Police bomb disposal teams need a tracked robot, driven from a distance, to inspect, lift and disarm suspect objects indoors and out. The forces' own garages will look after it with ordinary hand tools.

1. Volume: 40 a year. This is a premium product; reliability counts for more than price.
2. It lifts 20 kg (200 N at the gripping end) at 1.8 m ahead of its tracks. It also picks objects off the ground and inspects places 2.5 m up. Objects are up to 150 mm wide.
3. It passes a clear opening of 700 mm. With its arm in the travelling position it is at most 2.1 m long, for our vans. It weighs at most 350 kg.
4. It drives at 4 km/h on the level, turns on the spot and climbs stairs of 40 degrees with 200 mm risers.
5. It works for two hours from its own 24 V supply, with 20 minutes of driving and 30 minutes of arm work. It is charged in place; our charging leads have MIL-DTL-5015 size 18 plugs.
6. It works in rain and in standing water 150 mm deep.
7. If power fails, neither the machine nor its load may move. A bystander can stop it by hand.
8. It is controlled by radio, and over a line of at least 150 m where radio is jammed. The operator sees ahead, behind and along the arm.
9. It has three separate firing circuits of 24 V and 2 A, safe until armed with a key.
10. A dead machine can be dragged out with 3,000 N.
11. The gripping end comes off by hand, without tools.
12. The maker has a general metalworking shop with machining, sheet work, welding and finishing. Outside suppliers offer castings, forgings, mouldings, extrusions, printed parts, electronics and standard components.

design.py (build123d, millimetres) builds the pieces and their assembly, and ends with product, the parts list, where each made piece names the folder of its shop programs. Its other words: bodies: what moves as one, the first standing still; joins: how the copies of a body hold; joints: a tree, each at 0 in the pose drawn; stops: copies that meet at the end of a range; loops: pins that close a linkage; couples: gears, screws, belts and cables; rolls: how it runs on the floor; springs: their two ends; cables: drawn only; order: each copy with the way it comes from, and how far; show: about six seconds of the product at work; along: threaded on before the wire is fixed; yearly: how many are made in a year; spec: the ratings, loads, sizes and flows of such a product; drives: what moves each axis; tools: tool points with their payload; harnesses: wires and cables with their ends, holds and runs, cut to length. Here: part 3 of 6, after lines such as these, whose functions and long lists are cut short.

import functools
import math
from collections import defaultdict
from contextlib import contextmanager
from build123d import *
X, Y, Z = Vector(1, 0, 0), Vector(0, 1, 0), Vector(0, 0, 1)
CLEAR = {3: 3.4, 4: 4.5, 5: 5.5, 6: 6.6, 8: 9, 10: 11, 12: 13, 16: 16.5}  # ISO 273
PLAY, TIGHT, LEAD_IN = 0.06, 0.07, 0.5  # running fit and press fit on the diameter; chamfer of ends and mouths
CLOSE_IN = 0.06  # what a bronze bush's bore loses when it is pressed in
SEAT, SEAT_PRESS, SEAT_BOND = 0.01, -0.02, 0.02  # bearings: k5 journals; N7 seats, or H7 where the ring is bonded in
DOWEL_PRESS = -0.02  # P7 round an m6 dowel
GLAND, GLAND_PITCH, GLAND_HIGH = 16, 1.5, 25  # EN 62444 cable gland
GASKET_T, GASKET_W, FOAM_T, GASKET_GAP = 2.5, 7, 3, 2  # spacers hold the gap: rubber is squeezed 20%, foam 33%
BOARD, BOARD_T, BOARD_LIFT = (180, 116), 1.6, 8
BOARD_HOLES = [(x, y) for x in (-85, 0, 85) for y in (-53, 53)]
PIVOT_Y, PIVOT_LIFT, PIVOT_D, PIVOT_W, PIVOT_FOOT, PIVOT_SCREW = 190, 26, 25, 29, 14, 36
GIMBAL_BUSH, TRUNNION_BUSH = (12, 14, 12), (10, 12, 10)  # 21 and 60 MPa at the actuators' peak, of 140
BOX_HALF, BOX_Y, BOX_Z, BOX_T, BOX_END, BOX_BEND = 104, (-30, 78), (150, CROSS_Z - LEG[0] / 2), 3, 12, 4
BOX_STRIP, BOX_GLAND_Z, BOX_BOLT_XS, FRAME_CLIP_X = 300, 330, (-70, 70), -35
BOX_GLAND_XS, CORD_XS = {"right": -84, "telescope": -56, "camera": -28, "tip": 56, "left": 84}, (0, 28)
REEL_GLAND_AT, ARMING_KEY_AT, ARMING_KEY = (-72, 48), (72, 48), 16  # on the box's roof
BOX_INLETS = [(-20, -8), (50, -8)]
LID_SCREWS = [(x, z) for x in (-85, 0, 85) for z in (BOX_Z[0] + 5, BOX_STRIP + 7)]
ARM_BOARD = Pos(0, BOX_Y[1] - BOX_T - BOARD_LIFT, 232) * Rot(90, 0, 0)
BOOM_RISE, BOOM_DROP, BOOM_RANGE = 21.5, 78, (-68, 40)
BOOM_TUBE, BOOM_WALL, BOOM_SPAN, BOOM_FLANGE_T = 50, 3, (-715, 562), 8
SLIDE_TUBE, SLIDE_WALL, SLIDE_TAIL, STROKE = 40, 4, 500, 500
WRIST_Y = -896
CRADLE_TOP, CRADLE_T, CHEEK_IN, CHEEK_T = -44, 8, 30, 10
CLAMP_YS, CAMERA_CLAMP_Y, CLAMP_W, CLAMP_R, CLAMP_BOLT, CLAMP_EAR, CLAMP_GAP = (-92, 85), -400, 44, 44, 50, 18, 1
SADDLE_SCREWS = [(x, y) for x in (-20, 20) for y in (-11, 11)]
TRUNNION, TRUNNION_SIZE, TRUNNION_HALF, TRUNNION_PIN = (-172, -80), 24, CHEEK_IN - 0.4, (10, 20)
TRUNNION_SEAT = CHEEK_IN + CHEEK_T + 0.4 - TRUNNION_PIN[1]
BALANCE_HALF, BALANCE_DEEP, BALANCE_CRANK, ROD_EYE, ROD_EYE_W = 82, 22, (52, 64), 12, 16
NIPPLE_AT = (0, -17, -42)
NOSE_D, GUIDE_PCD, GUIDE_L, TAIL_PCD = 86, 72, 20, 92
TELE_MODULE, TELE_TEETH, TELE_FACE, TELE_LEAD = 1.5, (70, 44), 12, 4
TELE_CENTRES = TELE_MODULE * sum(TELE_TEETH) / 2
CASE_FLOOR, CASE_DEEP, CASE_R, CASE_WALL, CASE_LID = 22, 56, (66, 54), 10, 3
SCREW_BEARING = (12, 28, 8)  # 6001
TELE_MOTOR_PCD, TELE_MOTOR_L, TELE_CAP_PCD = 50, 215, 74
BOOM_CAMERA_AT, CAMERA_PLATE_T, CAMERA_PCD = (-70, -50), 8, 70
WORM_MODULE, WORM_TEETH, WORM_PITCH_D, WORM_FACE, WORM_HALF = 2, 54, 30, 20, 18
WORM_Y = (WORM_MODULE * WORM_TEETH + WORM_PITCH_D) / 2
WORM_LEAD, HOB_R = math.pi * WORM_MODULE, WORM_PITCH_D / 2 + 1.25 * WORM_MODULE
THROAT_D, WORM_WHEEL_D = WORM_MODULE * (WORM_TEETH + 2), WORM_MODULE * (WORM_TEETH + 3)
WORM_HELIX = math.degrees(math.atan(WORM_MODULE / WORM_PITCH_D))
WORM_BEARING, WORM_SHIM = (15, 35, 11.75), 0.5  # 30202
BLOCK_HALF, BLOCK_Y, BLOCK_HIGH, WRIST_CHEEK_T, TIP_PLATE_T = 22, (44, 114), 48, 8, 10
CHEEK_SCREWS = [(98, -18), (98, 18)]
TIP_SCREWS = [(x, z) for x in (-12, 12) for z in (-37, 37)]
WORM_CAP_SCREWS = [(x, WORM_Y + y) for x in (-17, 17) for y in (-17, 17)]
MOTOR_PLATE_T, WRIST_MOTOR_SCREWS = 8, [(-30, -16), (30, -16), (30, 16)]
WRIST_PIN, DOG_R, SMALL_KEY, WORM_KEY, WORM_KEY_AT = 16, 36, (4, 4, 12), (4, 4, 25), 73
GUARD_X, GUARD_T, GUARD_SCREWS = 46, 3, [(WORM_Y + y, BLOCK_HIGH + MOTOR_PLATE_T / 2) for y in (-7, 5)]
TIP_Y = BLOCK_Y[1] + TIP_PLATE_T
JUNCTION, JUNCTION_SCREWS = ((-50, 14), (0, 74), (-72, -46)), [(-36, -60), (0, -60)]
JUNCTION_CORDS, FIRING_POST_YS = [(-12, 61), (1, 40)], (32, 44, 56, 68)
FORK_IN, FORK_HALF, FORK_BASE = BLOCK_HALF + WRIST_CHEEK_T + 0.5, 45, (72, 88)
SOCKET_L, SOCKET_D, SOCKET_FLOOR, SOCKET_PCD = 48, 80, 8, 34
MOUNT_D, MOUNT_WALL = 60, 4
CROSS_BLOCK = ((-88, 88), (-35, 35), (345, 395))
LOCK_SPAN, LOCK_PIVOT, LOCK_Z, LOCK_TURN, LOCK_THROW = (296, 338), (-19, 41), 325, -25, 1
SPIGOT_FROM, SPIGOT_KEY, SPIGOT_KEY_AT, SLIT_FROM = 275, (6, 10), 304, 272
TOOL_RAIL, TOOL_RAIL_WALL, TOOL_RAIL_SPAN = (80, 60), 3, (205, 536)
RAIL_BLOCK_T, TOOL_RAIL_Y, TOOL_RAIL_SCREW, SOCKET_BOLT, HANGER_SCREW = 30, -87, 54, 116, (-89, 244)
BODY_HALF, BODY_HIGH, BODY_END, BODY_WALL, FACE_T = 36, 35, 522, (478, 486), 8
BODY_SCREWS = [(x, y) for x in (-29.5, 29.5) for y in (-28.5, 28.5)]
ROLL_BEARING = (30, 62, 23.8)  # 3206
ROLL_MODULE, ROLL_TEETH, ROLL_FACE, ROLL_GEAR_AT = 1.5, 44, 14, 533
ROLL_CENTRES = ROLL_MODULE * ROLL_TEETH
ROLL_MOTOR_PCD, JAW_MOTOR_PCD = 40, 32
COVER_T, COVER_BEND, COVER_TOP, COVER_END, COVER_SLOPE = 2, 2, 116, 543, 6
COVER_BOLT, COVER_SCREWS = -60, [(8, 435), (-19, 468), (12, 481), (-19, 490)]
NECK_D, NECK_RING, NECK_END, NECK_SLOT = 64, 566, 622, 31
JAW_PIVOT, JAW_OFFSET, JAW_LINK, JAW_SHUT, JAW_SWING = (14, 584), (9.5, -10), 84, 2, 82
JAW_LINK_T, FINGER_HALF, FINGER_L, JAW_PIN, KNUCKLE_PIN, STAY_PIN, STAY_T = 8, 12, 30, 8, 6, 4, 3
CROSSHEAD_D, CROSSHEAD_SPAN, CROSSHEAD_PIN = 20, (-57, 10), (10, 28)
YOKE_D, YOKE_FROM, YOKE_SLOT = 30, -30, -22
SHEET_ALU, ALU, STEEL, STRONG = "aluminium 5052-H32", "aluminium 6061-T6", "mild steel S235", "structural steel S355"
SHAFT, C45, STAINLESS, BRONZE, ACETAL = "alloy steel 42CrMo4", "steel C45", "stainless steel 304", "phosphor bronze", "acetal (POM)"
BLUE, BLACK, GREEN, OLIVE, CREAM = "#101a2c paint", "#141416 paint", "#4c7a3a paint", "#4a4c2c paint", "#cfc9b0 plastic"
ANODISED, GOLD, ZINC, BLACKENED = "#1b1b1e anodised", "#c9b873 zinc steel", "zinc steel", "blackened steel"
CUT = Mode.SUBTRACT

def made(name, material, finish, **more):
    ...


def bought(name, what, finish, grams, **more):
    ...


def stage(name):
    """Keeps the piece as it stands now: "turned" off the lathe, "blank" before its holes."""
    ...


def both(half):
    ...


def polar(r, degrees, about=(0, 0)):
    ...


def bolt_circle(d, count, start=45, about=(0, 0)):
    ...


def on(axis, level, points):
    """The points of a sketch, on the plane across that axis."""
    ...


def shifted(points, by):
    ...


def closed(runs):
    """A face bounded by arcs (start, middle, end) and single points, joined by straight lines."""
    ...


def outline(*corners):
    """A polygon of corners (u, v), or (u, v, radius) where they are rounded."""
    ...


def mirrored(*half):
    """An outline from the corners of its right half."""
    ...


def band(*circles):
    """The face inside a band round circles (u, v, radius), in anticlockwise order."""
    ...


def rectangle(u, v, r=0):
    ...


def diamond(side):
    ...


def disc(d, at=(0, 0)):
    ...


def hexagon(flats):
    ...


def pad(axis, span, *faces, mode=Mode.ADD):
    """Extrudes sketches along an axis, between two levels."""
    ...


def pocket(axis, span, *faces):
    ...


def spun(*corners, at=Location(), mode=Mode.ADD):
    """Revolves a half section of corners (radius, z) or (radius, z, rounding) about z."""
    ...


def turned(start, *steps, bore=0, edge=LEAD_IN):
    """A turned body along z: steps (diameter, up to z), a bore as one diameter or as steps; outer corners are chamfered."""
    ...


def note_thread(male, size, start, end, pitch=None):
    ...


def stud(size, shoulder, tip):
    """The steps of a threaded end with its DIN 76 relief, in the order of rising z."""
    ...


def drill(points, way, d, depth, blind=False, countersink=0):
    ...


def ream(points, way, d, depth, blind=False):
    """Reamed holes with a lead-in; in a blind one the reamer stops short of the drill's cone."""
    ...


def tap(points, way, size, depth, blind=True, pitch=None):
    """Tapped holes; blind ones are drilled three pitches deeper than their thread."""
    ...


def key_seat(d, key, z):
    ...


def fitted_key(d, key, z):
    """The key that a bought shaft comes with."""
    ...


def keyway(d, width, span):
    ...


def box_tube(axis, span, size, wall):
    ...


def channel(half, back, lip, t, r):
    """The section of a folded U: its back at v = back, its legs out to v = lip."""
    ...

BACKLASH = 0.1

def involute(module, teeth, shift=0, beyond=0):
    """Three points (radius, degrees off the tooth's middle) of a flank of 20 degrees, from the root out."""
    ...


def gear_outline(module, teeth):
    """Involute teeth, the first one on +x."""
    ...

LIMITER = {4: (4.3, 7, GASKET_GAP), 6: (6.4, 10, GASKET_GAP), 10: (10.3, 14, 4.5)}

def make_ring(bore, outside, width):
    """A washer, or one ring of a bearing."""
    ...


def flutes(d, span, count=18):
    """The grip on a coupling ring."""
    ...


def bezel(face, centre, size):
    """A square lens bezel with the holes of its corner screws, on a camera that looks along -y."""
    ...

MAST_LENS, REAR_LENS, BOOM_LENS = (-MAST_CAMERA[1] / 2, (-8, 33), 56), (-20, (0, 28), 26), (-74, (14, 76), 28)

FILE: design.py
BOX_IN = BOX_HALF - BOX_T
LID_OUTLINE = (both(BOX_HALF), (BOX_Z[0] - 3, BOX_STRIP + 14))


@made("Box shell", SHEET_ALU, BLACK)
def make_box_shell():
    with BuildPart() as shell:
        pad("Z", BOX_Z, channel(BOX_HALF, BOX_Y[1], BOX_Y[0], BOX_T, BOX_BEND))
        tap([(ARM_BOARD * Pos(*at, -BOARD_LIFT)).position for at in BOARD_HOLES], Y, 3, BOX_T, blind=False)
    return shell.part


def box_end():
    pad("Z", (0, BOX_END), outline((-BOX_IN, BOX_Y[0]), (BOX_IN, BOX_Y[0]), (BOX_IN, BOX_Y[1] - BOX_T, BOX_BEND + 1), (-BOX_IN, BOX_Y[1] - BOX_T, BOX_BEND + 1)))


@made("Box floor", SHEET_ALU, BLACK)
def make_box_floor():
    with BuildPart() as floor:
        box_end()
        tap(on("Z", 0, BOX_INLETS), Z, GLAND, BOX_END, blind=False, pitch=GLAND_PITCH)
        tap([(x, BOX_Y[0], z - BOX_Z[0]) for x, z in LID_SCREWS[::2]], Y, 4, 7)
    return floor.part


@made("Box roof", SHEET_ALU, BLACK)
def make_box_roof():
    with BuildPart() as roof:
        box_end()
        tap([(x, 0, 0) for x in BOX_BOLT_XS], Z, 8, BOX_END, blind=False)
        tap(on("Z", 0, [REEL_GLAND_AT]), Z, GLAND, BOX_END, blind=False, pitch=GLAND_PITCH)
        tap(on("Z", 0, [ARMING_KEY_AT]), Z, ARMING_KEY, BOX_END, blind=False, pitch=1)
    return roof.part


@bought("Arming key", "sealed key switch 24 V 4 A, M16x1 bush, key free only when off", "chrome", 40)
def make_arming_key():
    with BuildPart() as switch:
        turned(-24, (ARMING_KEY, 0), (ARMING_KEY + 4, 4))
        pad("Y", both(1), band((0, 4, 3), (0, 20, 10)))
        note_thread(True, ARMING_KEY, Z * 0, Z * -16, 1)
    return switch.part


CORD_BACK, CORD_PLUG_TOP = 10, 46


@bought("Cord socket", "panel socket M12, 2 contacts of 4 A, with M16x1.5 bush, IP67", "chrome", 14)
def make_cord_socket():
    with BuildPart() as socket:
        turned(-CORD_BACK, (GLAND, 3), (12, 14))
        pad("Z", (0, 3.5), hexagon(19))
        note_thread(True, GLAND, Z * 0, Z * -CORD_BACK, GLAND_PITCH)
        note_thread(True, 12, Z * 5, Z * 14, 1)
    return socket.part


@bought("Cord plug", "moulded plug M12 of a firing cord, 2 contacts of 4 A", "black plastic", 15)
def make_cord_plug():
    with BuildPart() as plug:
        turned(6, (15, 18), (13, 34), (10, CORD_PLUG_TOP), bore=[(12, 14), (0, CORD_PLUG_TOP)])
        note_thread(False, 12, Z * 6, Z * 14, 1)
    return plug.part


@made("Gland plate", SHEET_ALU, BLACK)
def make_gland_plate():
    with BuildPart() as plate:
        pad("Y", (0, BOX_END), rectangle(both(BOX_IN), (BOX_STRIP, BOX_Z[1] - BOX_END)))
        tap([(x, 0, BOX_GLAND_Z) for x in (*BOX_GLAND_XS.values(), *CORD_XS)], Y, GLAND, BOX_END, blind=False, pitch=GLAND_PITCH)
        tap(on("Y", 0, LID_SCREWS[1::2]), Y, 4, 7)
    return plate.part


@made("Box gasket", "foam", "black rubber")
def make_box_gasket():  # closed-cell EPDM
    with BuildPart() as gasket:
        pad("Y", (-FOAM_T, 0), rectangle(*LID_OUTLINE, 3))
        pocket("Y", (-FOAM_T, 0), rectangle(both(BOX_IN - 4), (BOX_Z[0] + BOX_END + 2, BOX_STRIP - 1), 3), *[disc(LIMITER[4][1], at) for at in LID_SCREWS])
    return gasket.part


@made("Box lid", SHEET_ALU, BLACK)
def make_box_lid():
    with BuildPart() as lid:
        pad("Y", (-BOX_T, 0), rectangle(*LID_OUTLINE, 3))
        drill(on("Y", 0, LID_SCREWS), -Y, CLEAR[4], BOX_T)
    return lid.part


# ---------------------------------------------------------------- Cradle and boom

CRADLE_SPAN, CRADLE_UNDER = (CLAMP_YS[0] - CLAMP_W / 2, CLAMP_YS[1] + CLAMP_W / 2), CRADLE_TOP - CRADLE_T

@made("Cradle plate", STRONG, BLACK)
def make_cradle_plate():
    with BuildPart() as plate:
        pad("Z", (0, CRADLE_T), rectangle(both(CHEEK_IN + CHEEK_T + 6), CRADLE_SPAN, 3))
        drill(on("Z", 0, [at for y in CLAMP_YS for at in shifted(SADDLE_SCREWS, (0, y))]), Z, CLEAR[8], CRADLE_T)
    return plate.part


@made("Cradle cheek", STRONG, BLACK)
def make_cradle_cheek():
    with BuildPart() as cheek:
        pad("X", both(CHEEK_T / 2), band((CRADLE_SPAN[1], CRADLE_UNDER, 0), (CRADLE_SPAN[0], CRADLE_UNDER, 0), (*TRUNNION, 11.5), (0, -BOOM_DROP, 24), (CRADLE_SPAN[1], CRADLE_UNDER - 10, 0)))
        pocket("X", both(CHEEK_T / 2), Pos(0, -BOOM_DROP) * outline((-16, -30), (-42, -11, 20), (-80, -11, 40), (-140, -30)))
        ream([(CHEEK_T / 2, 0, -BOOM_DROP)], -X, PIVOT_D, CHEEK_T)
        ream([(CHEEK_T / 2, *TRUNNION)], -X, TRUNNION_BUSH[1], CHEEK_T)
    return cheek.part


@made("Trunnion", C45, GOLD)
def make_trunnion():
    with BuildPart() as trunnion:
        pad("X", both(TRUNNION_HALF), rectangle(both(TRUNNION_SIZE / 2), both(TRUNNION_SIZE / 2)))
        for span in ((-TRUNNION_HALF, -TRUNNION_SEAT), (TRUNNION_SEAT, TRUNNION_HALF)):
            pocket("X", span, disc(TRUNNION_PIN[0]))
        drill([Y * TRUNNION_SIZE / 2], -Y, 12.2, TRUNNION_SIZE)
        for s in (-1, 1):
            tap([X * s * TRUNNION_SEAT], X * -s, 8, 16, blind=False)
    return trunnion.part


@made("Balance beam", STRONG, BLACK)
def make_balance_beam():
    """Cranked round the cheeks, so that the rods push on the trunnion's own axis."""
    with BuildPart() as beam:
        pad("Y", both(BALANCE_DEEP), band((-BALANCE_HALF, 0, 15), (0, -26, 16), (BALANCE_HALF, 0, 15), (0, 0, 21)))
        pocket("Y", (-TRUNNION_SIZE / 2, BALANCE_DEEP), rectangle(both(BALANCE_CRANK[0]), both(50)))
        pocket("Y", (-BALANCE_DEEP, ROD_EYE_W / 2), *[rectangle((s * BALANCE_CRANK[1], s * 100), both(50)) for s in (-1, 1)])
        drill([Y * -BALANCE_DEEP], Y, 12.2, BALANCE_DEEP - TRUNNION_SIZE / 2)
        ream([(x, BALANCE_DEEP, 0) for x in both(BALANCE_HALF)], -Y, ROD_EYE, BALANCE_DEEP - ROD_EYE_W / 2)
        drill([NIPPLE_AT], Z, 4, -NIPPLE_AT[2] - 5)
        tap([NIPPLE_AT], Z, 6, 7)
    return beam.part


@bought("Grease nipple", "grease nipple DIN 71412 A M6", ZINC, 3, material=STEEL)
def make_grease_nipple():
    with BuildPart() as nipple:
        spun((0, -5.5), (3, -5.5), (3, 4), (2, 6), (3.25, 8.5, 1.5), (2, 11), (0, 11))
        pad("Z", (0, 3), hexagon(7))
        note_thread(True, 6, Z * 0, Z * -5.5)
    return nipple.part


CLAMP_REACH, CLAMP_FACE = CLAMP_BOLT + 9, CLAMP_GAP + CLAMP_EAR


@made("Clamp saddle", ALU, ANODISED)
def make_clamp_saddle():
    half = [(30, CRADLE_TOP, 10), (41, -CLAMP_FACE, 5.5), (CLAMP_REACH, -CLAMP_FACE, 3), (CLAMP_REACH, -CLAMP_GAP)]
    with BuildPart() as saddle:
        pad("Y", both(CLAMP_W / 2), mirrored(*half))
        vee_seat()
        tap([(x, 0, -CLAMP_GAP) for x in both(CLAMP_BOLT)], -Z, 8, CLAMP_EAR, blind=False)
        tap(on("Z", CRADLE_TOP, SADDLE_SCREWS), Z, 8, 16)
    return saddle.part


def vee_seat():
    """The seat of the square boom on its corner, relieved at the root."""
    pocket("Y", both(CLAMP_W / 2), diamond(BOOM_TUBE), *[disc(12, (0, z)) for z in both(BOOM_TUBE / math.sqrt(2) - 5.5)])


@made("Clamp cap", ALU, ANODISED)
def make_clamp_cap():
    half = [(CLAMP_REACH, CLAMP_GAP), (CLAMP_REACH, CLAMP_FACE, 2), (38, CLAMP_FACE, 5.5), (25, CLAMP_R, 40)]
    with BuildPart() as cap:
        pad("Y", both(CLAMP_W / 2), mirrored(*half))
        vee_seat()
        drill([(x, 0, CLAMP_FACE) for x in both(CLAMP_BOLT)], -Z, CLEAR[8], CLAMP_EAR)
    return cap.part


@bought("Clamp lever", "adjustable clamping lever M8x36, 95 long", "black plastic", 95)
def make_clamp_lever():
    with BuildPart() as lever:
        spun((0, -36), (4, -36), (4, 0), (7.5, 0), (7.5, 8), (10, 10), (9, 32, 3), (0, 32))
        pad("Y", both(6), outline((0, 16), (82, 46, 6), (98, 44, 4), (98, 57, 6), (80, 56, 10), (0, 30)))
        note_thread(True, 8, Z * 0, Z * -36)
    return lever.part


@made("Boom tube", STRONG, BLACK)
def make_boom_tube():
    with BuildPart() as tube:
        box_tube("Z", BOOM_SPAN, (BOOM_TUBE, BOOM_TUBE), BOOM_WALL)
    return tube.part


BOOM_BORE = BOOM_TUBE - 2 * BOOM_WALL


NOSE_EAR = polar(54, -45)


@made("Nose flange", STEEL, BLACK)
def make_nose_flange():
    with BuildPart() as flange:
        pad("Z", (-BOOM_FLANGE_T, 0), band((0, 0, NOSE_D / 2), (*NOSE_EAR, 9)))
        pocket("Z", (-BOOM_FLANGE_T, 0), rectangle(both(BOOM_BORE / 2 + 0.3), both(BOOM_BORE / 2 + 0.3), 2))
        drill(on("Z", 0, bolt_circle(GUIDE_PCD, 4, 0)), -Z, CLEAR[5], BOOM_FLANGE_T)
        tap([(*NOSE_EAR, 0)], -Z, 5, BOOM_FLANGE_T, blind=False)
    return flange.part


@made("Boom guide", ACETAL, "black plastic")
def make_boom_guide():
    with BuildPart() as guide:
        pad("Z", (-GUIDE_L, 0), disc(NOSE_D))
        pocket("Z", (-GUIDE_L, 0), rectangle(both(SLIDE_TUBE / 2 + 0.25), both(SLIDE_TUBE / 2 + 0.25), 5.5))
        drill(on("Z", 0, bolt_circle(GUIDE_PCD, 4, 0)), -Z, CLEAR[5], GUIDE_L)
    return guide.part


@made("Tail flange", STEEL, BLACK)
def make_tail_flange():
    with BuildPart() as flange:
        pad("Z", (-BOOM_FLANGE_T, 0), rectangle(both(42), both(42), 9))
        pocket("Z", (-BOOM_FLANGE_T, 0), disc(24))
        drill(on("Z", 0, bolt_circle(TAIL_PCD, 4)), -Z, CLEAR[8], BOOM_FLANGE_T)
    return flange.part


CARRIER_SPAN, CARRIER_HALF, CARRIER_SCREW, SHOE_L = (-34, 20), SLIDE_TUBE / 2 - SLIDE_WALL - 0.4, 26, 16


@made("Slide tube", STRONG, "#202124 phosphated steel")
def make_slide_tube():
    with BuildPart() as tube:
        box_tube("Z", (WRIST_Y + TIP_Y, SLIDE_TAIL), (SLIDE_TUBE, SLIDE_TUBE), SLIDE_WALL)
        for way in (X, Y, -X, -Y):
            drill([way * SLIDE_TUBE / 2 + Z * (SLIDE_TAIL - CARRIER_SCREW)], -way, CLEAR[5], SLIDE_WALL, countersink=11.2)
    return tube.part


@made("Nut carrier", STEEL, ZINC)
def make_nut_carrier():
    front, back = CARRIER_SPAN
    with BuildPart() as carrier:
        pad("Z", (SHOE_L, back), rectangle(both(19), both(19), 5))
        pad("Z", CARRIER_SPAN, rectangle(both(CARRIER_HALF), both(CARRIER_HALF), 4.5))
        drill([Z * back], -Z, 18, back - front)
        tap([Z * back], -Z, 24, 28)
        for way in (X, Y, -X, -Y):
            tap([way * CARRIER_HALF - Z * CARRIER_SCREW], -way, 5, 7.5, blind=False)
    return carrier.part


@made("Slide shoe", ACETAL, "black plastic")
def make_slide_shoe():  # milled to the measured bore of each batch of tube; the grooves pass its seam
    half = BOOM_BORE / 2 - 0.25
    with BuildPart() as shoe:
        pad("Z", (0, SHOE_L), rectangle(both(half), both(half), 5))
        pocket("Z", (0, SHOE_L), rectangle(both(CARRIER_HALF + 0.05), both(CARRIER_HALF + 0.05), 4.5), *[disc(24, at) for at in bolt_circle(2 * half + 20, 4, 0)])
    return shoe.part


LEAD_SCREW, TELE_GEAR_AT = "lead screw Tr16x4 with machined ends and bronze nut", CASE_FLOOR + 7
TELE_KEY_AT = TELE_GEAR_AT + 4
SCREW_TIP, SCREW_STOP_T = SLIDE_TAIL + CARRIER_SPAN[0] - STROKE - BOOM_SPAN[1] - BOOM_FLANGE_T, 5


@bought("Lead screw", LEAD_SCREW, "steel", 850)
def make_lead_screw():
    shoulder = TELE_GEAR_AT + TELE_FACE - 0.5
    with BuildPart() as screw:
        turned(SCREW_TIP, (16, 0), (SCREW_BEARING[0] + SEAT, shoulder), (10, CASE_DEEP - 2))
        key_seat(SCREW_BEARING[0], SMALL_KEY, TELE_KEY_AT)
        note_thread(True, 10, Z * shoulder, Z * (CASE_DEEP - 2))
        tap([Z * SCREW_TIP], Z, 8, 18)
    return screw.part


@made("Screw stop", STRONG, ZINC)
def make_screw_stop():  # the nut carrier meets it at full stroke, so the nut can't leave the screw
    with BuildPart() as stop:
        pad("Z", (-SCREW_STOP_T, 0), disc(28))
        drill([(0, 0, 0)], -Z, 8.4, SCREW_STOP_T)
    return stop.part


@bought("Lead nut", LEAD_SCREW, "bronze", 90)
def make_lead_nut():
    with BuildPart() as nut:
        turned(-26, (24, 0), (32, 8), bore=16.1)
        note_thread(True, 24, Z * 0, Z * -26)
    return nut.part


TELE_MOTOR_AT = (0, -TELE_CENTRES)
CASE_SCREWS = [polar(CASE_R[0] - CASE_WALL / 2, a) for a in (0, 90, 180)] + [polar(CASE_R[1] - CASE_WALL / 2, a, TELE_MOTOR_AT) for a in (190, 270, 350)]


def case_outline(inset=0):
    return band((0, 0, CASE_R[0] - inset), (*TELE_MOTOR_AT, CASE_R[1] - inset))


@made("Gear case", ALU, ANODISED)
def make_gear_case():
    bore, outside, width = SCREW_BEARING
    with BuildPart() as case:
        pad("Z", (0, CASE_DEEP), case_outline())
        pocket("Z", (CASE_FLOOR, CASE_DEEP), case_outline(CASE_WALL))
        pocket("Z", (0, CASE_FLOOR), disc(outside - 4), disc(32, TELE_MOTOR_AT))
        for span in ((0, width), (CASE_FLOOR - width, CASE_FLOOR)):
            pocket("Z", span, disc(outside + SEAT_PRESS))
        drill(on("Z", 0, bolt_circle(TELE_MOTOR_PCD, 4, about=TELE_MOTOR_AT)), Z, CLEAR[5], CASE_FLOOR)
        tap(on("Z", 0, bolt_circle(TAIL_PCD, 4)), Z, 8, 14)
        tap(on("Z", CASE_DEEP, CASE_SCREWS), -Z, 4, 11)
    return case.part


@made("Screw spacer", STEEL, "steel")
def make_screw_spacer():  # between the inner rings
    with BuildPart() as spacer:
        turned(SCREW_BEARING[2], (17, CASE_FLOOR - SCREW_BEARING[2]), bore=SCREW_BEARING[0] + 0.3, edge=0.3)
    return spacer.part


@made("Gear case lid", ALU, ANODISED)
def make_gear_case_lid():
    with BuildPart() as lid:
        pad("Z", (0, CASE_LID), case_outline())
        drill(on("Z", 0, CASE_SCREWS), Z, CLEAR[4], CASE_LID)
    return lid.part


PINION_HUB = 8


def spur_gear(module, teeth, face, bore, hub=0, hub_d=17):
    turned(-hub, *[(hub_d, 0)] * bool(hub), (module * (teeth + 2), face), bore=bore)
    pocket("Z", (0, face), disc(module * (teeth + 4)) - gear_outline(module, teeth))


@made("Screw gear", C45, "steel")
def make_screw_gear():
    with BuildPart() as gear:
        spur_gear(TELE_MODULE, TELE_TEETH[0], TELE_FACE, SCREW_BEARING[0] + 0.02, hub=TELE_GEAR_AT - CASE_FLOOR)
        keyway(SCREW_BEARING[0], SMALL_KEY[0], both(TELE_FACE))
    return gear.part


@made("Pinion", C45, BLACKENED)
def make_pinion():
    with BuildPart() as gear:
        spur_gear(TELE_MODULE, TELE_TEETH[1], TELE_FACE, SCREW_BEARING[0] + 0.02, PINION_HUB, 24)
        keyway(SCREW_BEARING[0], SMALL_KEY[0], both(TELE_FACE))
    return gear.part


def motor_shaft(seat, face):
    """A gearmotor's output from inside its case: collar, keyed seat of 12 and an M4 centre hole."""
    turned(-15, (28, -9), (15, seat - PINION_HUB), (12, seat + face - 0.3))
    fitted_key(12, (4, 4, 18), seat + (face - PINION_HUB) / 2)
    tap([Z * (seat + face - 0.3)], -Z, 4, 10)


TELE_MOTOR = "planetary geared motor 24 V 100 W 4.3:1 with load brake, geared end switches, multi-turn potentiometer and M17 socket"


@bought("Telescope motor", TELE_MOTOR, BLACK, 2700)
def make_telescope_motor():
    with BuildPart() as motor:
        spun((0, -TELE_MOTOR_L), (42, -TELE_MOTOR_L, 2), (42, 8 - TELE_MOTOR_L), (40, 8 - TELE_MOTOR_L), (40, -18), (43, -18), (43, -5), (42, -5), (42, -4), (43, -4), (43, 0), (15.95, 0), (15.95, 3), (0, 3))
        pad("Z", (-TELE_MOTOR_L - 3, -TELE_MOTOR_L), hexagon(22))
        tap(on("Z", -TELE_MOTOR_L, bolt_circle(TELE_CAP_PCD, 6, 0)), Z, 3, 7)
        pocket("Z", (-15, 3), disc(15.1))
        pocket("Z", (-15.05, -8.95), disc(28.1))
        tap(on("Z", 0, bolt_circle(TELE_MOTOR_PCD, 4)), -Z, 5, 10)
    return motor.part


@bought("Telescope motor shaft", TELE_MOTOR, "steel", 88)
def make_telescope_motor_shaft():
    with BuildPart() as shaft:
        motor_shaft(TELE_GEAR_AT, TELE_FACE)
    return shaft.part


CAMERA_SCREWS = bolt_circle(CAMERA_PCD, 3, 100)


@made("Camera plate", ALU, ANODISED)
def make_camera_plate():
    with BuildPart() as plate:
        pad("Z", (0, CAMERA_PLATE_T), band((*BOOM_CAMERA_AT, 46), (22, -13, 10), (22, 13, 10), (-22, 13, 10)))
        drill(on("Z", CAMERA_PLATE_T, SADDLE_SCREWS), -Z, CLEAR[8], CAMERA_PLATE_T, countersink=18)
        drill(on("Z", 0, shifted(CAMERA_SCREWS, BOOM_CAMERA_AT)), Z, CLEAR[5], CAMERA_PLATE_T)
        tap([(0, 0, 0)], Z, 5, CAMERA_PLATE_T, blind=False)
    return plate.part


BOOM_CAMERA = "sealed zoom camera on a worm-driven servo turntable, 24 V 12 W, CAN, M17 socket"


@bought("Camera turntable", BOOM_CAMERA, BLACK, 700)
def make_camera_turntable():
    with BuildPart() as table:
        spun((0, 0), (46, 0), (52, 8), (52, 20), (20, 20), (20, 28), (0, 28))
        tap(on("Z", 0, CAMERA_SCREWS), Z, 5, 10)
    return table.part


@bought("Boom camera", BOOM_CAMERA, BLACK, 1300)
def make_boom_camera():
    with BuildPart() as camera:
        turned(20.2, (106, 32), edge=1)
        pad("X", both(36), outline((-74, 32), (80, 32), (80, 88, 3), (66, 104, 3), (-74, 104, 3)))
        pad("X", (36, 78), outline((-46, 32), (40, 32), (40, 74, 4), (-46, 74, 4)))
        bezel(*BOOM_LENS)
        pocket("Z", (20, 28.2), disc(40.1))
    return camera.part


# ---------------------------------------------------------------- Wrist

@made("Tip plate", STRONG, BLACKENED)
def make_tip_plate():
    with BuildPart() as plate:
        pad("Y", (-TIP_PLATE_T, 0), outline((BLOCK_HALF, BLOCK_HIGH, 3), (-BLOCK_HALF, BLOCK_HIGH, 3), (-33, 0, 10), (-46, -70, 4), (12, -70, 4), (BLOCK_HALF, -BLOCK_HIGH, 6), (33, 0, 10)))
        pocket("Y", (-TIP_PLATE_T, 0), disc(14))
        drill(on("Y", 0, TIP_SCREWS), -Y, CLEAR[8], TIP_PLATE_T)
        drill(on("Y", 0, JUNCTION_SCREWS), -Y, CLEAR[5], TIP_PLATE_T)
    return plate.part


@bought("Junction box", "potted junction box 16 A with two M17 sockets (one of 6 power contacts, one hybrid of 5 x 14 A and 10 x 3.6 A), two ports for firing cords and their four spring terminals", BLACK, 260)
def make_junction_box():
    (right, left), span, (under, top) = JUNCTION
    with BuildPart() as box:
        pad("Y", span, rectangle((right, left), (under, top), 3))
        pad("X", (left, left + 14), *[disc(9, (y, (under + top) / 2)) for y in FIRING_POST_YS])  # for the leads of disruptors on the tool rail
        tap(on("Y", 0, JUNCTION_SCREWS), Y, 5, 8)
        tap(on("Z", under, JUNCTION_CORDS), Z, GLAND, CORD_BACK + 1, pitch=GLAND_PITCH)
    return box.part


@made("Worm block", ALU, ANODISED)
def make_worm_block():
    with BuildPart() as block:
        pad("Z", both(BLOCK_HIGH), rectangle(both(BLOCK_HALF), BLOCK_Y))
        pocket("Z", both(BLOCK_HIGH), disc(WORM_BEARING[1] + SEAT_PRESS, (0, WORM_Y)))
        pocket("Y", (BLOCK_Y[0], WORM_Y), rectangle(both(WORM_FACE / 2 + 2), both(BLOCK_HIGH - 8), 4.5))
        tap(on("X", BLOCK_HALF, CHEEK_SCREWS), -X, 10, 2 * BLOCK_HALF, blind=False)
        tap(on("Y", BLOCK_Y[1], TIP_SCREWS), -Y, 8, 17)
        for s in (-1, 1):
            tap(on("Z", s * BLOCK_HIGH, WORM_CAP_SCREWS), Z * -s, 5, 14)
    return block.part


@made("Wrist cheek", STRONG, BLACKENED)
def make_wrist_cheek():
    with BuildPart() as cheek:
        pad("X", both(WRIST_CHEEK_T / 2), band((0, 0, 22), (BLOCK_Y[1] - 6, -26, 5), (BLOCK_Y[1] - 6, 26, 5)))
        drill(on("X", WRIST_CHEEK_T / 2, CHEEK_SCREWS), -X, 10.2, WRIST_CHEEK_T)
        ream([X * WRIST_CHEEK_T / 2], -X, 22, WRIST_CHEEK_T)
    return cheek.part


@made("Wrist bush", BRONZE, "bronze")
def make_wrist_bush():
    with BuildPart() as bush:
        turned(WORM_FACE / 2 + 0.2, (28, BLOCK_HALF), (22 + TIGHT, FORK_IN - 0.2), bore=WRIST_PIN + 0.03 + CLOSE_IN)
    return bush.part


@made("Worm", SHAFT, "steel")
def make_worm():
    root, tip, ring = WORM_PITCH_D / 2 - 1.25 * WORM_MODULE, WORM_PITCH_D / 2 + WORM_MODULE, BLOCK_HIGH - WORM_BEARING[2]
    flank = [(r, WORM_LEAD / 4 + BACKLASH + (r - WORM_PITCH_D / 2) * math.tan(math.radians(20))) for r in (root, tip + 0.5)]
    groove = Solid.sweep(Plane.XZ * outline(*flank, *[(r, -z) for r, z in flank[::-1]]), Edge.make_helix(WORM_LEAD, WORM_LEAD, root), is_frenet=True)
    with BuildPart() as worm:
        turned(WORM_SHIM - BLOCK_HIGH, (WORM_BEARING[0] + SEAT, WORM_SHIM - ring), (20, -WORM_HALF), (2 * tip, WORM_HALF), (20, ring), (WORM_BEARING[0] + SEAT, BLOCK_HIGH), (12, WORM_KEY_AT + 16))
        key_seat(12, WORM_KEY, WORM_KEY_AT)
        stage("blank")
        for turn in range(-4, 4):
            add(Pos(0, 0, turn * WORM_LEAD) * groove, mode=CUT)
    return worm.part


def throat_rise(z):
    """How far the wheel's teeth rise round the worm, at a distance from their middle."""
    return HOB_R - math.sqrt(HOB_R ** 2 - z ** 2)


def tooth_gap(z):
    flank, lean = involute(WORM_MODULE, WORM_TEETH, throat_rise(z), 0.2), math.degrees(z * math.tan(math.radians(WORM_HELIX)) / (WORM_MODULE * WORM_TEETH / 2))
    return Pos(0, 0, z) * closed([[polar(r, lean + half) for r, half in flank], [polar(r, lean + 360 / WORM_TEETH - half) for r, half in flank[::-1]]])


@bought("Worm wheel", "throated worm wheel DIN 3975, module 2, 54 teeth, for a single-start worm of 30, CuAl10Fe5Ni5, bored to order", "bronze", 1380)
def make_worm_wheel():
    """A gear maker's stock wheel, as the shop's hob sinks no throat. After DIN 3996, the payload, the rated and the peak torque
    shear its roots with 49, 72 and 111 MPa (it endures 128) and press its flanks with 365, 440 and 550 MPa (660)."""
    half = WORM_FACE / 2
    gap = Solid.make_loft([tooth_gap((half + 0.1) * k / 3).outer_wire() for k in range(-3, 4)])
    with BuildPart() as wheel:
        turned(-half, (WORM_WHEEL_D, half), bore=WRIST_PIN)
        revolve(Plane.XZ * disc(2 * HOB_R, (THROAT_D / 2 + HOB_R, 0)), Axis.Z, mode=CUT)
        add([Rot(0, 0, 360 * i / WORM_TEETH) * gap for i in range(WORM_TEETH)], mode=CUT)
        ream([(DOG_R, 0, half)], -Z, WRIST_PIN, WORM_FACE)
    return wheel.part


@bought("Worm shim", "shim ring DIN 988 25x35x0.5", "steel", 2)
def make_worm_shim():  # picked to take the end play out of the tapered bearings
    return make_ring(25, WORM_BEARING[1] - 0.2, WORM_SHIM)


WORM_CAP_T = 5


@made("Worm cap", STEEL, BLACKENED)
def make_worm_cap():
    with BuildPart() as cap:
        pad("Z", (-WORM_CAP_T, 0), Pos(0, WORM_Y) * rectangle(both(BLOCK_HALF + 3), both(BLOCK_HALF + 3), 7))
        drill(on("Z", -WORM_CAP_T, WORM_CAP_SCREWS), Z, CLEAR[5], WORM_CAP_T, countersink=11.2)
    return cap.part


@made("Motor plate", ALU, ANODISED)
def make_motor_plate():
    with BuildPart() as plate:
        pad("Z", (0, MOTOR_PLATE_T), Pos(0, WORM_Y) * outline((-38, -25, 4), (GUARD_X, -25, 4), (GUARD_X, 26, 4), (-24, 26, 4), (-38, -6, 8)))
        pocket("Z", (0, MOTOR_PLATE_T), disc(27, (0, WORM_Y)))
        drill(on("Z", MOTOR_PLATE_T, WORM_CAP_SCREWS), -Z, CLEAR[5], MOTOR_PLATE_T, countersink=11.2)
        drill(on("Z", 0, shifted(WRIST_MOTOR_SCREWS, (0, WORM_Y))), Z, CLEAR[5], MOTOR_PLATE_T)
        tap(on("X", GUARD_X, shifted(GUARD_SCREWS, (0, -BLOCK_HIGH))), -X, 4, 9)
    return plate.part


@made("Wheel guard", ALU, ANODISED)
def make_wheel_guard():
    with BuildPart() as guard:
        pad("X", (0, GUARD_T), outline((12, BLOCK_HIGH + 4, 3), (40, BLOCK_HIGH - 3, 3), (80, BLOCK_HIGH - 3, 3), (80, 94, 3), (12, 82, 3)))
        drill(on("X", 0, GUARD_SCREWS), X, CLEAR[4], GUARD_T)
    return guard.part


WRIST_MOTOR = "worm geared motor 24 V 150 W 40:1, hollow shaft 12, with geared end switches and multi-turn potentiometer"
WRIST_CAN, WRIST_LOBE = Pos(-60, 46, 16) * Rot(0, 0, 35) * Rot(-90, 0, 0), (-40, -14)
WRIST_MOTOR_H, WRIST_CLIP, WRIST_MOTOR_END = 46, (-4, 0), 104


@bought("Wrist gearbox", WRIST_MOTOR, "#b4b4b0 aluminium", 700)
def make_wrist_gearbox():
    lid, lugs = WRIST_MOTOR_H - 3, [polar(25, a, WRIST_LOBE) for a in (150, 215)] + [polar(32, a) for a in (70, 235, 300)]
    with BuildPart() as case:
        spun((0, 0), (18, 0), (18, 20), (31, 22, 2), (31, lid), (32, lid), (32, WRIST_MOTOR_H, 1), (0, WRIST_MOTOR_H))
        spun((0, 1), (8, 1), (8, 9), (24, 11, 2), (24, lid), (25, lid), (25, WRIST_MOTOR_H, 1), (0, WRIST_MOTOR_H), at=Pos(*WRIST_LOBE))
        pad("Z", (5, 12), *[Pos(*WRIST_LOBE) * Rot(0, 0, a) * rectangle(both(20), both(1.2)) for a in (20, 80, 140)])
        pad("Z", (0, 28), *[disc(11, at) for at in WRIST_MOTOR_SCREWS])
        pad("Z", (lid - 7, WRIST_MOTOR_H), *[disc(9, at) for at in lugs])
        pad("Z", (lid, WRIST_MOTOR_H + 2), *[disc(6, at) for at in lugs])
        pad("Z", (lid - 12, lid - 2), Pos(*WRIST_LOBE) * rectangle((-40, -20), (-5, 7), 2))  # the end switches' cap
        spun((0, -50), (10, -50), (11, -40), (30, -20), (35, -16), (35, 0), (0, 0), at=WRIST_CAN)
        pocket("Z", (0, 36), disc(24.1))
        pocket("Z", (24.95, 33.05), disc(56.1))
        tap(on("Z", 0, WRIST_MOTOR_SCREWS), Z, 5, 10)
        tap([(*WRIST_CLIP, WRIST_MOTOR_H)], -Z, 5, 7)
    return case.part


@bought("Wrist motor", WRIST_MOTOR, "#b3a97c zinc steel", 1500)
def make_wrist_motor():
    with BuildPart() as can:
        spun((0, 0), (34, 0), (34, 84), (32, 85), (32, WRIST_MOTOR_END - 6, 5), (12, WRIST_MOTOR_END - 5), (10, WRIST_MOTOR_END), (0, WRIST_MOTOR_END), at=WRIST_CAN)
    return can.part


@bought("Wrist motor output", WRIST_MOTOR, "steel", 240)
def make_wrist_motor_output():
    with BuildPart() as sleeve:
        turned(1, (24, 25), (56, 33), (24, 35), bore=12.04)
        keyway(12, SMALL_KEY[0], (0, 35))
    return sleeve.part


# ---------------------------------------------------------------- Tool mount

MOUNT_SPAN, CROSS_MID = (FORK_BASE[1] + SOCKET_FLOOR, CROSS_BLOCK[2][0]), sum(CROSS_BLOCK[2]) / 2


@made("Wrist fork", ALU, ANODISED)
def make_wrist_fork():
    with BuildPart() as fork:
        pad("X", both(FORK_HALF), band((-16, -14, 8), (16, -14, 8), (33, FORK_BASE[0], 0), (33, FORK_BASE[1], 0), (-33, FORK_BASE[1], 0), (-33, FORK_BASE[0], 0)))
        pocket("Y", both(40), rectangle(both(FORK_IN), (-40, FORK_BASE[0]), 8.5))
        ream([(FORK_HALF, 0, z) for z in (0, DOG_R)], -X, WRIST_PIN, 2 * FORK_HALF)
        tap(on("Z", FORK_BASE[1], bolt_circle(SOCKET_PCD, 4)), -Z, 8, FORK_BASE[1] - FORK_BASE[0], blind=False)
    return fork.part


SOCKET_LUG = MOUNT_D / 2 + 19


@made("Mount socket", ALU, ANODISED)
def make_mount_socket():
    half, bolt = SOCKET_D / 2, SOCKET_BOLT - FORK_BASE[1]
    with BuildPart() as socket:
        pad("Z", (0, SOCKET_L), outline((-half, -38, 28), (half, -38, 28), (half, SOCKET_LUG + 8, 7), (half - 13, SOCKET_LUG + 8, 6), (half - 21, SOCKET_LUG, 7), (-13, SOCKET_LUG, 2), (-16, 38, 7), (-half, 33, 20)))
        pocket("Z", (SOCKET_FLOOR, SOCKET_L), disc(MOUNT_D + 0.15))
        drill(on("Z", 0, bolt_circle(SOCKET_PCD, 4)), Z, CLEAR[8], SOCKET_FLOOR)
        drill([(half, 0, bolt)], -X, 10.2, SOCKET_D)
        tap([(0, SOCKET_LUG, 18)], -Y, 10, 21, blind=False)
    return socket.part


@made("Mount tube", ALU, "#4b5058 anodised")
def make_mount_tube():
    slit = SPIGOT_KEY[0] / 2 + 0.3
    with BuildPart() as tube:
        pad("Z", MOUNT_SPAN, disc(MOUNT_D))
        pocket("Z", MOUNT_SPAN, disc(MOUNT_D - 2 * MOUNT_WALL))
        pocket("Y", (0, MOUNT_D), band((0, SLIT_FROM, slit), (0, MOUNT_SPAN[1], slit)))
        drill([(MOUNT_D / 2, 0, SOCKET_BOLT)], -X, 10.2, MOUNT_D)
    return tube.part


@made("Tool spigot", ALU, ANODISED)
def make_tool_spigot():
    """The lever's 4 kN shut the slit tube on it and hold 3 kN of pull; its key, in the slit, takes the roll torque. With the lever open the gripper slides off."""
    bore = [(40, SPIGOT_FROM + 50), (26, SPIGOT_FROM + 60), (40, CROSS_BLOCK[2][1])]
    with BuildPart() as spigot:
        turned(SPIGOT_FROM, (MOUNT_D - 2 * MOUNT_WALL - PLAY, MOUNT_SPAN[1]), (MOUNT_D + 0.1, CROSS_BLOCK[2][1]), bore=bore, edge=1)
        drill([(MOUNT_D / 2 + 0.05, 0, CROSS_MID)], -X, 12.2, MOUNT_D + 0.1)
        ream([(0, MOUNT_D / 2 - MOUNT_WALL, SPIGOT_KEY_AT)], -Y, SPIGOT_KEY[0] + DOWEL_PRESS, 7)
    return spigot.part


LOCK = "quick-release band clamp, tube clip 60 mm with cam lever"


@bought("Lock collar", LOCK, "#3a3d42 anodised", 110)
def make_lock_collar():  # drawn as one with its draw bolt, barrel and nut
    x, y = LOCK_PIVOT
    with BuildPart() as collar:
        turned(LOCK_SPAN[0], (72, LOCK_SPAN[0] + 6), (68, LOCK_SPAN[1]), bore=MOUNT_D)
        pad("Z", (LOCK_SPAN[0] + 12, LOCK_SPAN[1]), rectangle(both(10), (31, y + 8), 3))
        pocket("Z", LOCK_SPAN, rectangle(both(1.5), (0, y + 8)))
        pad("X", (x, 10), disc(6, (y, LOCK_Z)))
        pad("X", (10, 16), disc(12, (y, LOCK_Z)))
        pad("Z", (LOCK_Z - 10, LOCK_Z + 10), disc(8, LOCK_PIVOT))
    return collar.part


@bought("Lock lever", LOCK, "#e0601e anodised", 30)
def make_lock_lever():
    """Shut, its cam stands just past centre."""
    x, y = LOCK_PIVOT
    with BuildPart() as lever:
        pad("Z", (LOCK_Z - 9.5, LOCK_Z + 9.5), disc(16, polar(LOCK_THROW, 8, LOCK_PIVOT)), closed([[polar(50, 119), polar(45, 165), polar(49, 215)], [polar(43, 215), polar(38, 165), polar(38, 119)]]))
        pocket("Z", (LOCK_Z - 10, LOCK_Z + 10), disc(8.05, LOCK_PIVOT))
        pocket("Z", (LOCK_Z - 3.1, LOCK_Z + 3.1), rectangle((x - 3.1, x + 12), (y - 3.1, y + 12)))
    return lever.part


@made("Cross block", ALU, ANODISED)
def make_cross_block():
    (left, right), (low, high), span = CROSS_BLOCK
    with BuildPart() as block:
        pad("Z", span, rectangle(*CROSS_BLOCK[:2], 2))
        pocket("Z", span, disc(MOUNT_D + 0.15))
        drill(on("Z", span[1], BODY_SCREWS), -Z, CLEAR[6], span[1] - span[0])
        for s in (-1, 1):
            drill([(s * right, 0, CROSS_MID)], X * -s, CLEAR[12], 30, blind=True)
            tap([(s * (right - 28), 0, CROSS_MID)], X * -s, 12, 32, blind=False)
        tap([(x, low, CROSS_MID) for x in both(TOOL_RAIL_SCREW)], Y, 8, 18)
    return block.part


RAIL_BOLTS = [(x, CROSS_MID) for x in both(22)]


@made("Rail block", ALU, ANODISED)
def make_rail_block():
    (left, right), (top, high), span = CROSS_BLOCK
    seat = TOOL_RAIL_Y + TOOL_RAIL[1] / 2
    with BuildPart() as block:
        pad("Y", (top - RAIL_BLOCK_T, top), rectangle((left, right), span, 2))
        pocket("Y", (top - RAIL_BLOCK_T, seat), rectangle(both(TOOL_RAIL[0] / 2 + 0.2), span))
        drill([(x, top - RAIL_BLOCK_T, CROSS_MID) for x in both(TOOL_RAIL_SCREW)], Y, CLEAR[8], RAIL_BLOCK_T)
        tap(on("Y", seat, RAIL_BOLTS), Y, 8, top - seat, blind=False)
        for s in (-1, 1):
            tap([(s * right, top - RAIL_BLOCK_T / 2, CROSS_MID)], X * -s, 10, 18.5)
    return block.part


@made("Tool rail", ALU, BLACK)
def make_tool_rail():
    with BuildPart() as rail:
        box_tube("Z", TOOL_RAIL_SPAN, TOOL_RAIL, TOOL_RAIL_WALL)
        drill(on("Y", TOOL_RAIL[1] / 2, RAIL_BOLTS), -Y, CLEAR[8], TOOL_RAIL_WALL)
        drill(on("Y", -TOOL_RAIL[1] / 2, RAIL_BOLTS), Y, 16, TOOL_RAIL_WALL)
        drill([(-TOOL_RAIL[0] / 2, HANGER_SCREW[0] - TOOL_RAIL_Y, HANGER_SCREW[1])], X, CLEAR[5], TOOL_RAIL_WALL)
    return rail.part


HANGER_T, COUPLER_HALF, COUPLER_FOOT, COUPLER_SCREWS = 4, 80, 24, (24, 44)
COUPLER = Pos(-SOCKET_D / 2 - HANGER_T - COUPLER_FOOT, -90, 190) * Rot(18, 0, 0)


@made("Rail hanger", ALU, BLACK)
def make_rail_hanger():
    with BuildPart() as hanger:
        pad("X", (-HANGER_T, 0), outline((15, 100, 4), (15, 130, 8), (-22, 150, 8), (-22, 340, 3), (-108, 340, 3), (-140, 192, 3), (-58, 204, 5), (-42, 100, 8)))
        pocket("X", (-HANGER_T, 0), band(*[(0, z, LIMITER[10][1] / 2 + 0.2) for z in (FORK_BASE[1], SOCKET_BOLT)]))  # it comes off with the gripper
        drill([(0, *HANGER_SCREW)], -X, CLEAR[5], HANGER_T)
        drill(on("X", 0, [tuple((COUPLER * Pos(0, 0, z)).position)[1:] for z in COUPLER_SCREWS]), -X, CLEAR[4], HANGER_T, countersink=9)
    return hanger.part


@bought("Tool coupler", "cable coupler MIL-DTL-5015 size 18, 10 contacts of 13 A, mated, with boots and foot", "#2b2c26 paint", 230)
def make_tool_coupler():
    with BuildPart() as coupler:
        spun((0, -COUPLER_HALF), (6, -COUPLER_HALF), (7, -62), (13, -50), (13, -24), (15, -24), (15, -14), (18, -13), (18, 6), (15, 7), (15, 26), (13, 26), (13, 54), (7, 66), (6, COUPLER_HALF), (0, COUPLER_HALF))
        flutes(36, (-10, 3))
        pad("X", (0, COUPLER_FOOT), rectangle(both(6), (COUPLER_SCREWS[0] - 6, COUPLER_SCREWS[1] + 6), 2))
        tap([(COUPLER_FOOT, 0, z) for z in COUPLER_SCREWS], -X, 4, 9)
    return coupler.part


# ---------------------------------------------------------------- Gripper

JAW_LEAD_HOLE = (-17, 412)

@made("Gripper body", ALU, ANODISED)
def make_gripper_body():
    start = CROSS_BLOCK[2][1]
    with BuildPart() as body:
        pad("Z", (start, BODY_END), rectangle(both(BODY_HALF), both(BODY_HIGH)))
        pocket("Z", (start, BODY_WALL[0]), disc(50))
        pocket("Z", BODY_WALL, disc(22))
        pocket("Z", (BODY_WALL[1], BODY_END), disc(52))
        pocket("Z", (BODY_END - ROLL_BEARING[2], BODY_END), disc(ROLL_BEARING[1] + SEAT_PRESS))
        drill(on("Z", BODY_WALL[1], bolt_circle(JAW_MOTOR_PCD, 4)), -Z, CLEAR[4], BODY_WALL[1] - BODY_WALL[0], countersink=9)
        drill(on("Y", BODY_HIGH, [JAW_LEAD_HOLE]), -Y, 12, 26)
        tap(on("Z", start, BODY_SCREWS), Z, 6, 17)
        tap(on("Z", BODY_END, BODY_SCREWS), -Z, 5, 14)
        for s in (-1, 1):
            tap(on("X", s * BODY_HALF, COVER_SCREWS), X * -s, 4, 7.1)
    return body.part


@made("Gripper face", ALU, ANODISED)
def make_gripper_face():
    with BuildPart() as face:
        pad("Z", (0, FACE_T), outline((-BODY_HALF, -BODY_HIGH, 3), (BODY_HALF, -BODY_HIGH, 3), (BODY_HALF, ROLL_CENTRES + 34, 30), (-BODY_HALF, ROLL_CENTRES + 34, 30)))
        pocket("Z", (0, FACE_T), disc(52), disc(26.2, (0, ROLL_CENTRES)))
        drill(on("Z", 0, BODY_SCREWS), Z, CLEAR[5], FACE_T)
        drill(on("Z", FACE_T, bolt_circle(ROLL_MOTOR_PCD, 4, about=(0, ROLL_CENTRES))), -Z, CLEAR[5], FACE_T, countersink=11.2)
    return face.part


COVER = Pos(0, COVER_TOP, COVER_END) * Rot(COVER_SLOPE, 0, 0)


def on_cover(*points):
    return [tuple((COVER.inverse() * Pos(0, *at)).position)[1:] for at in points]


COVER_HALF, COVER_L = BODY_HALF + COVER_T, 155


def cover_outline(top=0):
    return outline((top, -COVER_L), (top, 0), (-14, 0), *on_cover((-31, BODY_END + 6), (-31, 402), (72, 412)), (-56, -COVER_L))


@made("Gripper cover", SHEET_ALU, "#202123 paint")
def make_gripper_cover():  # too deep for the brake as one channel
    with BuildPart() as cover:
        pad("X", both(COVER_HALF), cover_outline())
        pad("Z", (-COVER_L, 20), outline((-COVER_HALF, -180), (-BODY_HALF, -180), (-BODY_HALF, -COVER_T, COVER_BEND), (COVER_HALF, -COVER_T), (COVER_HALF, 0), (-COVER_HALF, 0, COVER_BEND + COVER_T)), mode=Mode.INTERSECT)
        drill(on("X", -COVER_HALF, on_cover(*COVER_SCREWS)), X, CLEAR[4], COVER_T)
        drill([(0, 0, COVER_BOLT)], -Y, CLEAR[6], COVER_T)
    return cover.part


@made("Cover side", SHEET_ALU, "#202123 paint")
def make_cover_side():
    with BuildPart() as side:
        pad("X", (BODY_HALF, COVER_HALF), cover_outline(-COVER_T))
        drill(on("X", BODY_HALF, on_cover(*COVER_SCREWS)), X, CLEAR[4], COVER_T)
    return side.part


ROLL_MOTOR, ROLL_MOTOR_L = "planetary geared motor 24 V 40 W 375:1, 52 mm, with load brake and absolute angle sensor on its output", 104


@bought("Roll motor", ROLL_MOTOR, "dark grey paint", 950)
def make_roll_motor():
    with BuildPart() as motor:
        turned(-ROLL_MOTOR_L, (42, -56), (52, 0), (26, 3))
        pocket("Z", (-15, 3), disc(15.1))
        pocket("Z", (-15.05, -8.95), disc(28.1))
        tap(on("Z", 0, bolt_circle(ROLL_MOTOR_PCD, 4)), -Z, 5, 10)
    return motor.part


@bought("Roll motor shaft", ROLL_MOTOR, "steel", 65)
def make_roll_motor_shaft():
    with BuildPart() as shaft:
        motor_shaft(ROLL_GEAR_AT + 1 - BODY_END, TELE_FACE)
    return shaft.part


@made("Roll gear", C45, BLACKENED)
def make_roll_gear():
    with BuildPart() as gear:
        spur_gear(ROLL_MODULE, ROLL_TEETH, ROLL_FACE, 40)
    return gear.part


STAY_PIVOT = (JAW_PIVOT[0] + JAW_OFFSET[0], JAW_PIVOT[1] + JAW_OFFSET[1])


@made("Gripper neck", C45, BLACKENED)
def make_gripper_neck():
    seat = BODY_END - ROLL_BEARING[2]
    with BuildPart() as neck:
        turned(seat - 10, *stud(30, seat + 2, seat - 10), (ROLL_BEARING[0] + SEAT, BODY_END), (40 + 0.08, ROLL_GEAR_AT + ROLL_FACE), (NECK_D, NECK_RING - 3), (76, NECK_RING), (NECK_D, NECK_END),
               bore=[(CROSSHEAD_D, ROLL_GEAR_AT + ROLL_FACE / 2), (YOKE_D + 0.5, NECK_END)])
        pocket("Y", both(NECK_D), rectangle(both(NECK_SLOT / 2), (NECK_RING, NECK_END)))
        pocket("X", both(NECK_D), band((0, 596, 7), (0, 608, 7)))
        ream([(NECK_D / 2, s * JAW_PIVOT[0], JAW_PIVOT[1]) for s in (-1, 1)], -X, JAW_PIN + DOWEL_PRESS, NECK_D)
        ream([(24, s * STAY_PIVOT[0], STAY_PIVOT[1]) for s in (-1, 1)], -X, STAY_PIN + DOWEL_PRESS, 48)
    return neck.part


@bought("Neck nut", "lock nut KM6, M30x1.5", "steel", 40)
def make_neck_nut():
    with BuildPart() as nut:
        turned(0, (45, 7))
        pocket("Z", (0, 7), *[Rot(0, 0, a) * rectangle((20.5, 25), both(2.5)) for a in (0, 90, 180, 270)])
        tap([(0, 0, 0)], Z, 30, 7, blind=False)
    return nut.part


JAW_MOTOR = "spindle geared motor 24 V 40 W 26:1, 42 mm, with encoder, thrust bearing and M10 screw"


@bought("Jaw motor", JAW_MOTOR, "dark grey paint", 620)
def make_jaw_motor():
    with BuildPart() as motor:
        turned(-108, (36, -50), (42, 0), (21.9, 3))
        pocket("Z", (-16, 3), disc(12.1))
        pocket("Z", (-15.05, -9.95), disc(18.1))
        tap(on("Z", 0, bolt_circle(JAW_MOTOR_PCD, 4)), -Z, 4, 9)
    return motor.part


@bought("Jaw screw", JAW_MOTOR, "steel", 60)
def make_jaw_screw():
    with BuildPart() as screw:
        turned(-15, (18, -10), (12, 8), (10, 78))
        note_thread(True, 10, Z * 10, Z * 78)
    return screw.part


@made("Crosshead", BRONZE, "bronze")
def make_crosshead():  # the peak's 5700 N press its pin's seats with 71 MPa
    tail, nose = CROSSHEAD_SPAN
    flat = JAW_PIVOT[0] - JAW_PIN / 2 - 0.5
    with BuildPart() as head:
        turned(tail, (CROSSHEAD_D - PLAY, YOKE_FROM), (YOKE_D, nose))
        pocket("Z", (YOKE_FROM - 1, nose), *[rectangle(both(YOKE_D), (s * flat, s * YOKE_D)) for s in (-1, 1)])
        pocket("Y", both(YOKE_D), rectangle(both(JAW_LINK_T + 0.5), (YOKE_SLOT, nose)))
        tap([Z * tail], Z, 10, YOKE_SLOT - tail, blind=False)
        ream([X * YOKE_D / 2], -X, CROSSHEAD_PIN[0] + DOWEL_PRESS, YOKE_D)
    return head.part


HEEL = Rot(0, 0, 180 + JAW_SWING / 2 - JAW_SHUT)  # the forked heel points at the axis at half stroke


@made("Jaw link", "wear steel 450 HB", BLACKENED)
def make_jaw_link():
    """The peak bends the prongs of its fork with 290 MPa."""
    slot, span = CROSSHEAD_PIN[0] / 2 + 0.1, (0.2, 0.2 + JAW_LINK_T)
    with BuildPart() as link:
        pad("X", span, band((0, 0, 9), (0, JAW_LINK, 6)))
        pad("X", span, HEEL * Rot(0, 0, -90) * mirrored((8.8, 0), (12, 10, 6), (12, 18, 4), (6.5, 22.5, 1)))
        pocket("X", span, HEEL * band((JAW_PIVOT[0] - 0.3, 0, slot), (30, 0, slot)))
        for z, pin in ((0, JAW_PIN), (JAW_LINK, KNUCKLE_PIN)):
            ream([(span[0], 0, z)], X, pin + 0.05, JAW_LINK_T)
    return link.part


@made("Jaw stay", STAINLESS, "stainless steel")
def make_jaw_stay():
    with BuildPart() as stay:
        pad("X", both(STAY_T / 2), band((0, 0, 4.5), (0, JAW_LINK, 4.5)))
        ream([X * STAY_T / 2], -X, STAY_PIN + 0.05, STAY_T)
        ream([(STAY_T / 2, 0, JAW_LINK)], -X, STAY_PIN + DOWEL_PRESS, STAY_T)
    return stay.part


KNUCKLE = polar(JAW_LINK, 90 + JAW_SHUT, JAW_PIVOT)
FINGER_FACE, GRIP_T, GRIP_FROM = 0.1 - KNUCKLE[0], 4, 6  # the pads stand 4 proud of the fingers and 5 of the links


@made("Finger", SHAFT, BLACKENED)
def make_finger():
    bed = FINGER_FACE + GRIP_T
    with BuildPart() as finger:
        pad("X", both(FINGER_HALF), outline((bed, -8, 2), (4, -15, 3), (14.5, -15, 4), (14.5, -4, 6), (0, FINGER_L, 2), (bed, FINGER_L)))
        pocket("Y", both(20), rectangle((-0.1, JAW_LINK_T + 0.5), (-15, 7)))
        ream([X * FINGER_HALF], -X, KNUCKLE_PIN + DOWEL_PRESS, 2 * FINGER_HALF)
        ream([(FINGER_HALF, *JAW_OFFSET)], -X, STAY_PIN + 0.05, 2 * FINGER_HALF)
    return finger.part


@made("Finger pad", "rubber NBR", "black rubber")
def make_finger_pad():
    with BuildPart() as grip:
        pad("Y", (0, GRIP_T), rectangle(both(FINGER_HALF), (GRIP_FROM, FINGER_L), 1))
    return grip.part


# ---------------------------------------------------------------- Putting it together

PLACES, BODIES = defaultdict(list), defaultdict(list)
JOINS, JOINTS, LOOPS, COUPLES, DRIVES, STOPS, SPRINGS, ORDER, HOLDS, SOCKETS = [], [], [], [], [], [], [], [], {}, {}
_benches = [ORDER]
SEALANT = "glue"  # flanges over holes in the hull, and threads through it, are bedded in sealant; their screws hold them
# Screws are of class A4-80. Threads without a lock nut are set in thread locker, which is listed as no join
SCREWS = {"Cap screw": "ISO4762", "Button screw": "ISO7380", "Sunk screw": "ISO10642", "Set screw": "ISO4026", "Bolt": "ISO4017"}


def along(at, way, x=None):
    """A place whose z runs that way."""
    return Plane(Vector(at), x_dir=x, z_dir=way).location


def listed(vector):
    return [round(v, 4) for v in vector]


def step(copies, way, travel=150):
    _benches[-1].append({"put": copies, "from": listed(way), "travel": travel})


def detour(*moves):
    """The last step's way round a corner, from its place outward."""
    _benches[-1][-1] = {"put": _benches[-1][-1]["put"], "path": [listed(move) for move in moves]}


@contextmanager
def bench(name, way=None, travel=300):
    """What is put together aside, and then fitted as one."""
    _benches.append([])
    yield
    ORDER.append({"group": name, "steps": _benches.pop()})
    if way is not None:
        step(["@" + name], way, travel)


def join(how, one, *others):
    JOINS.extend([one, other, how] for other in others)
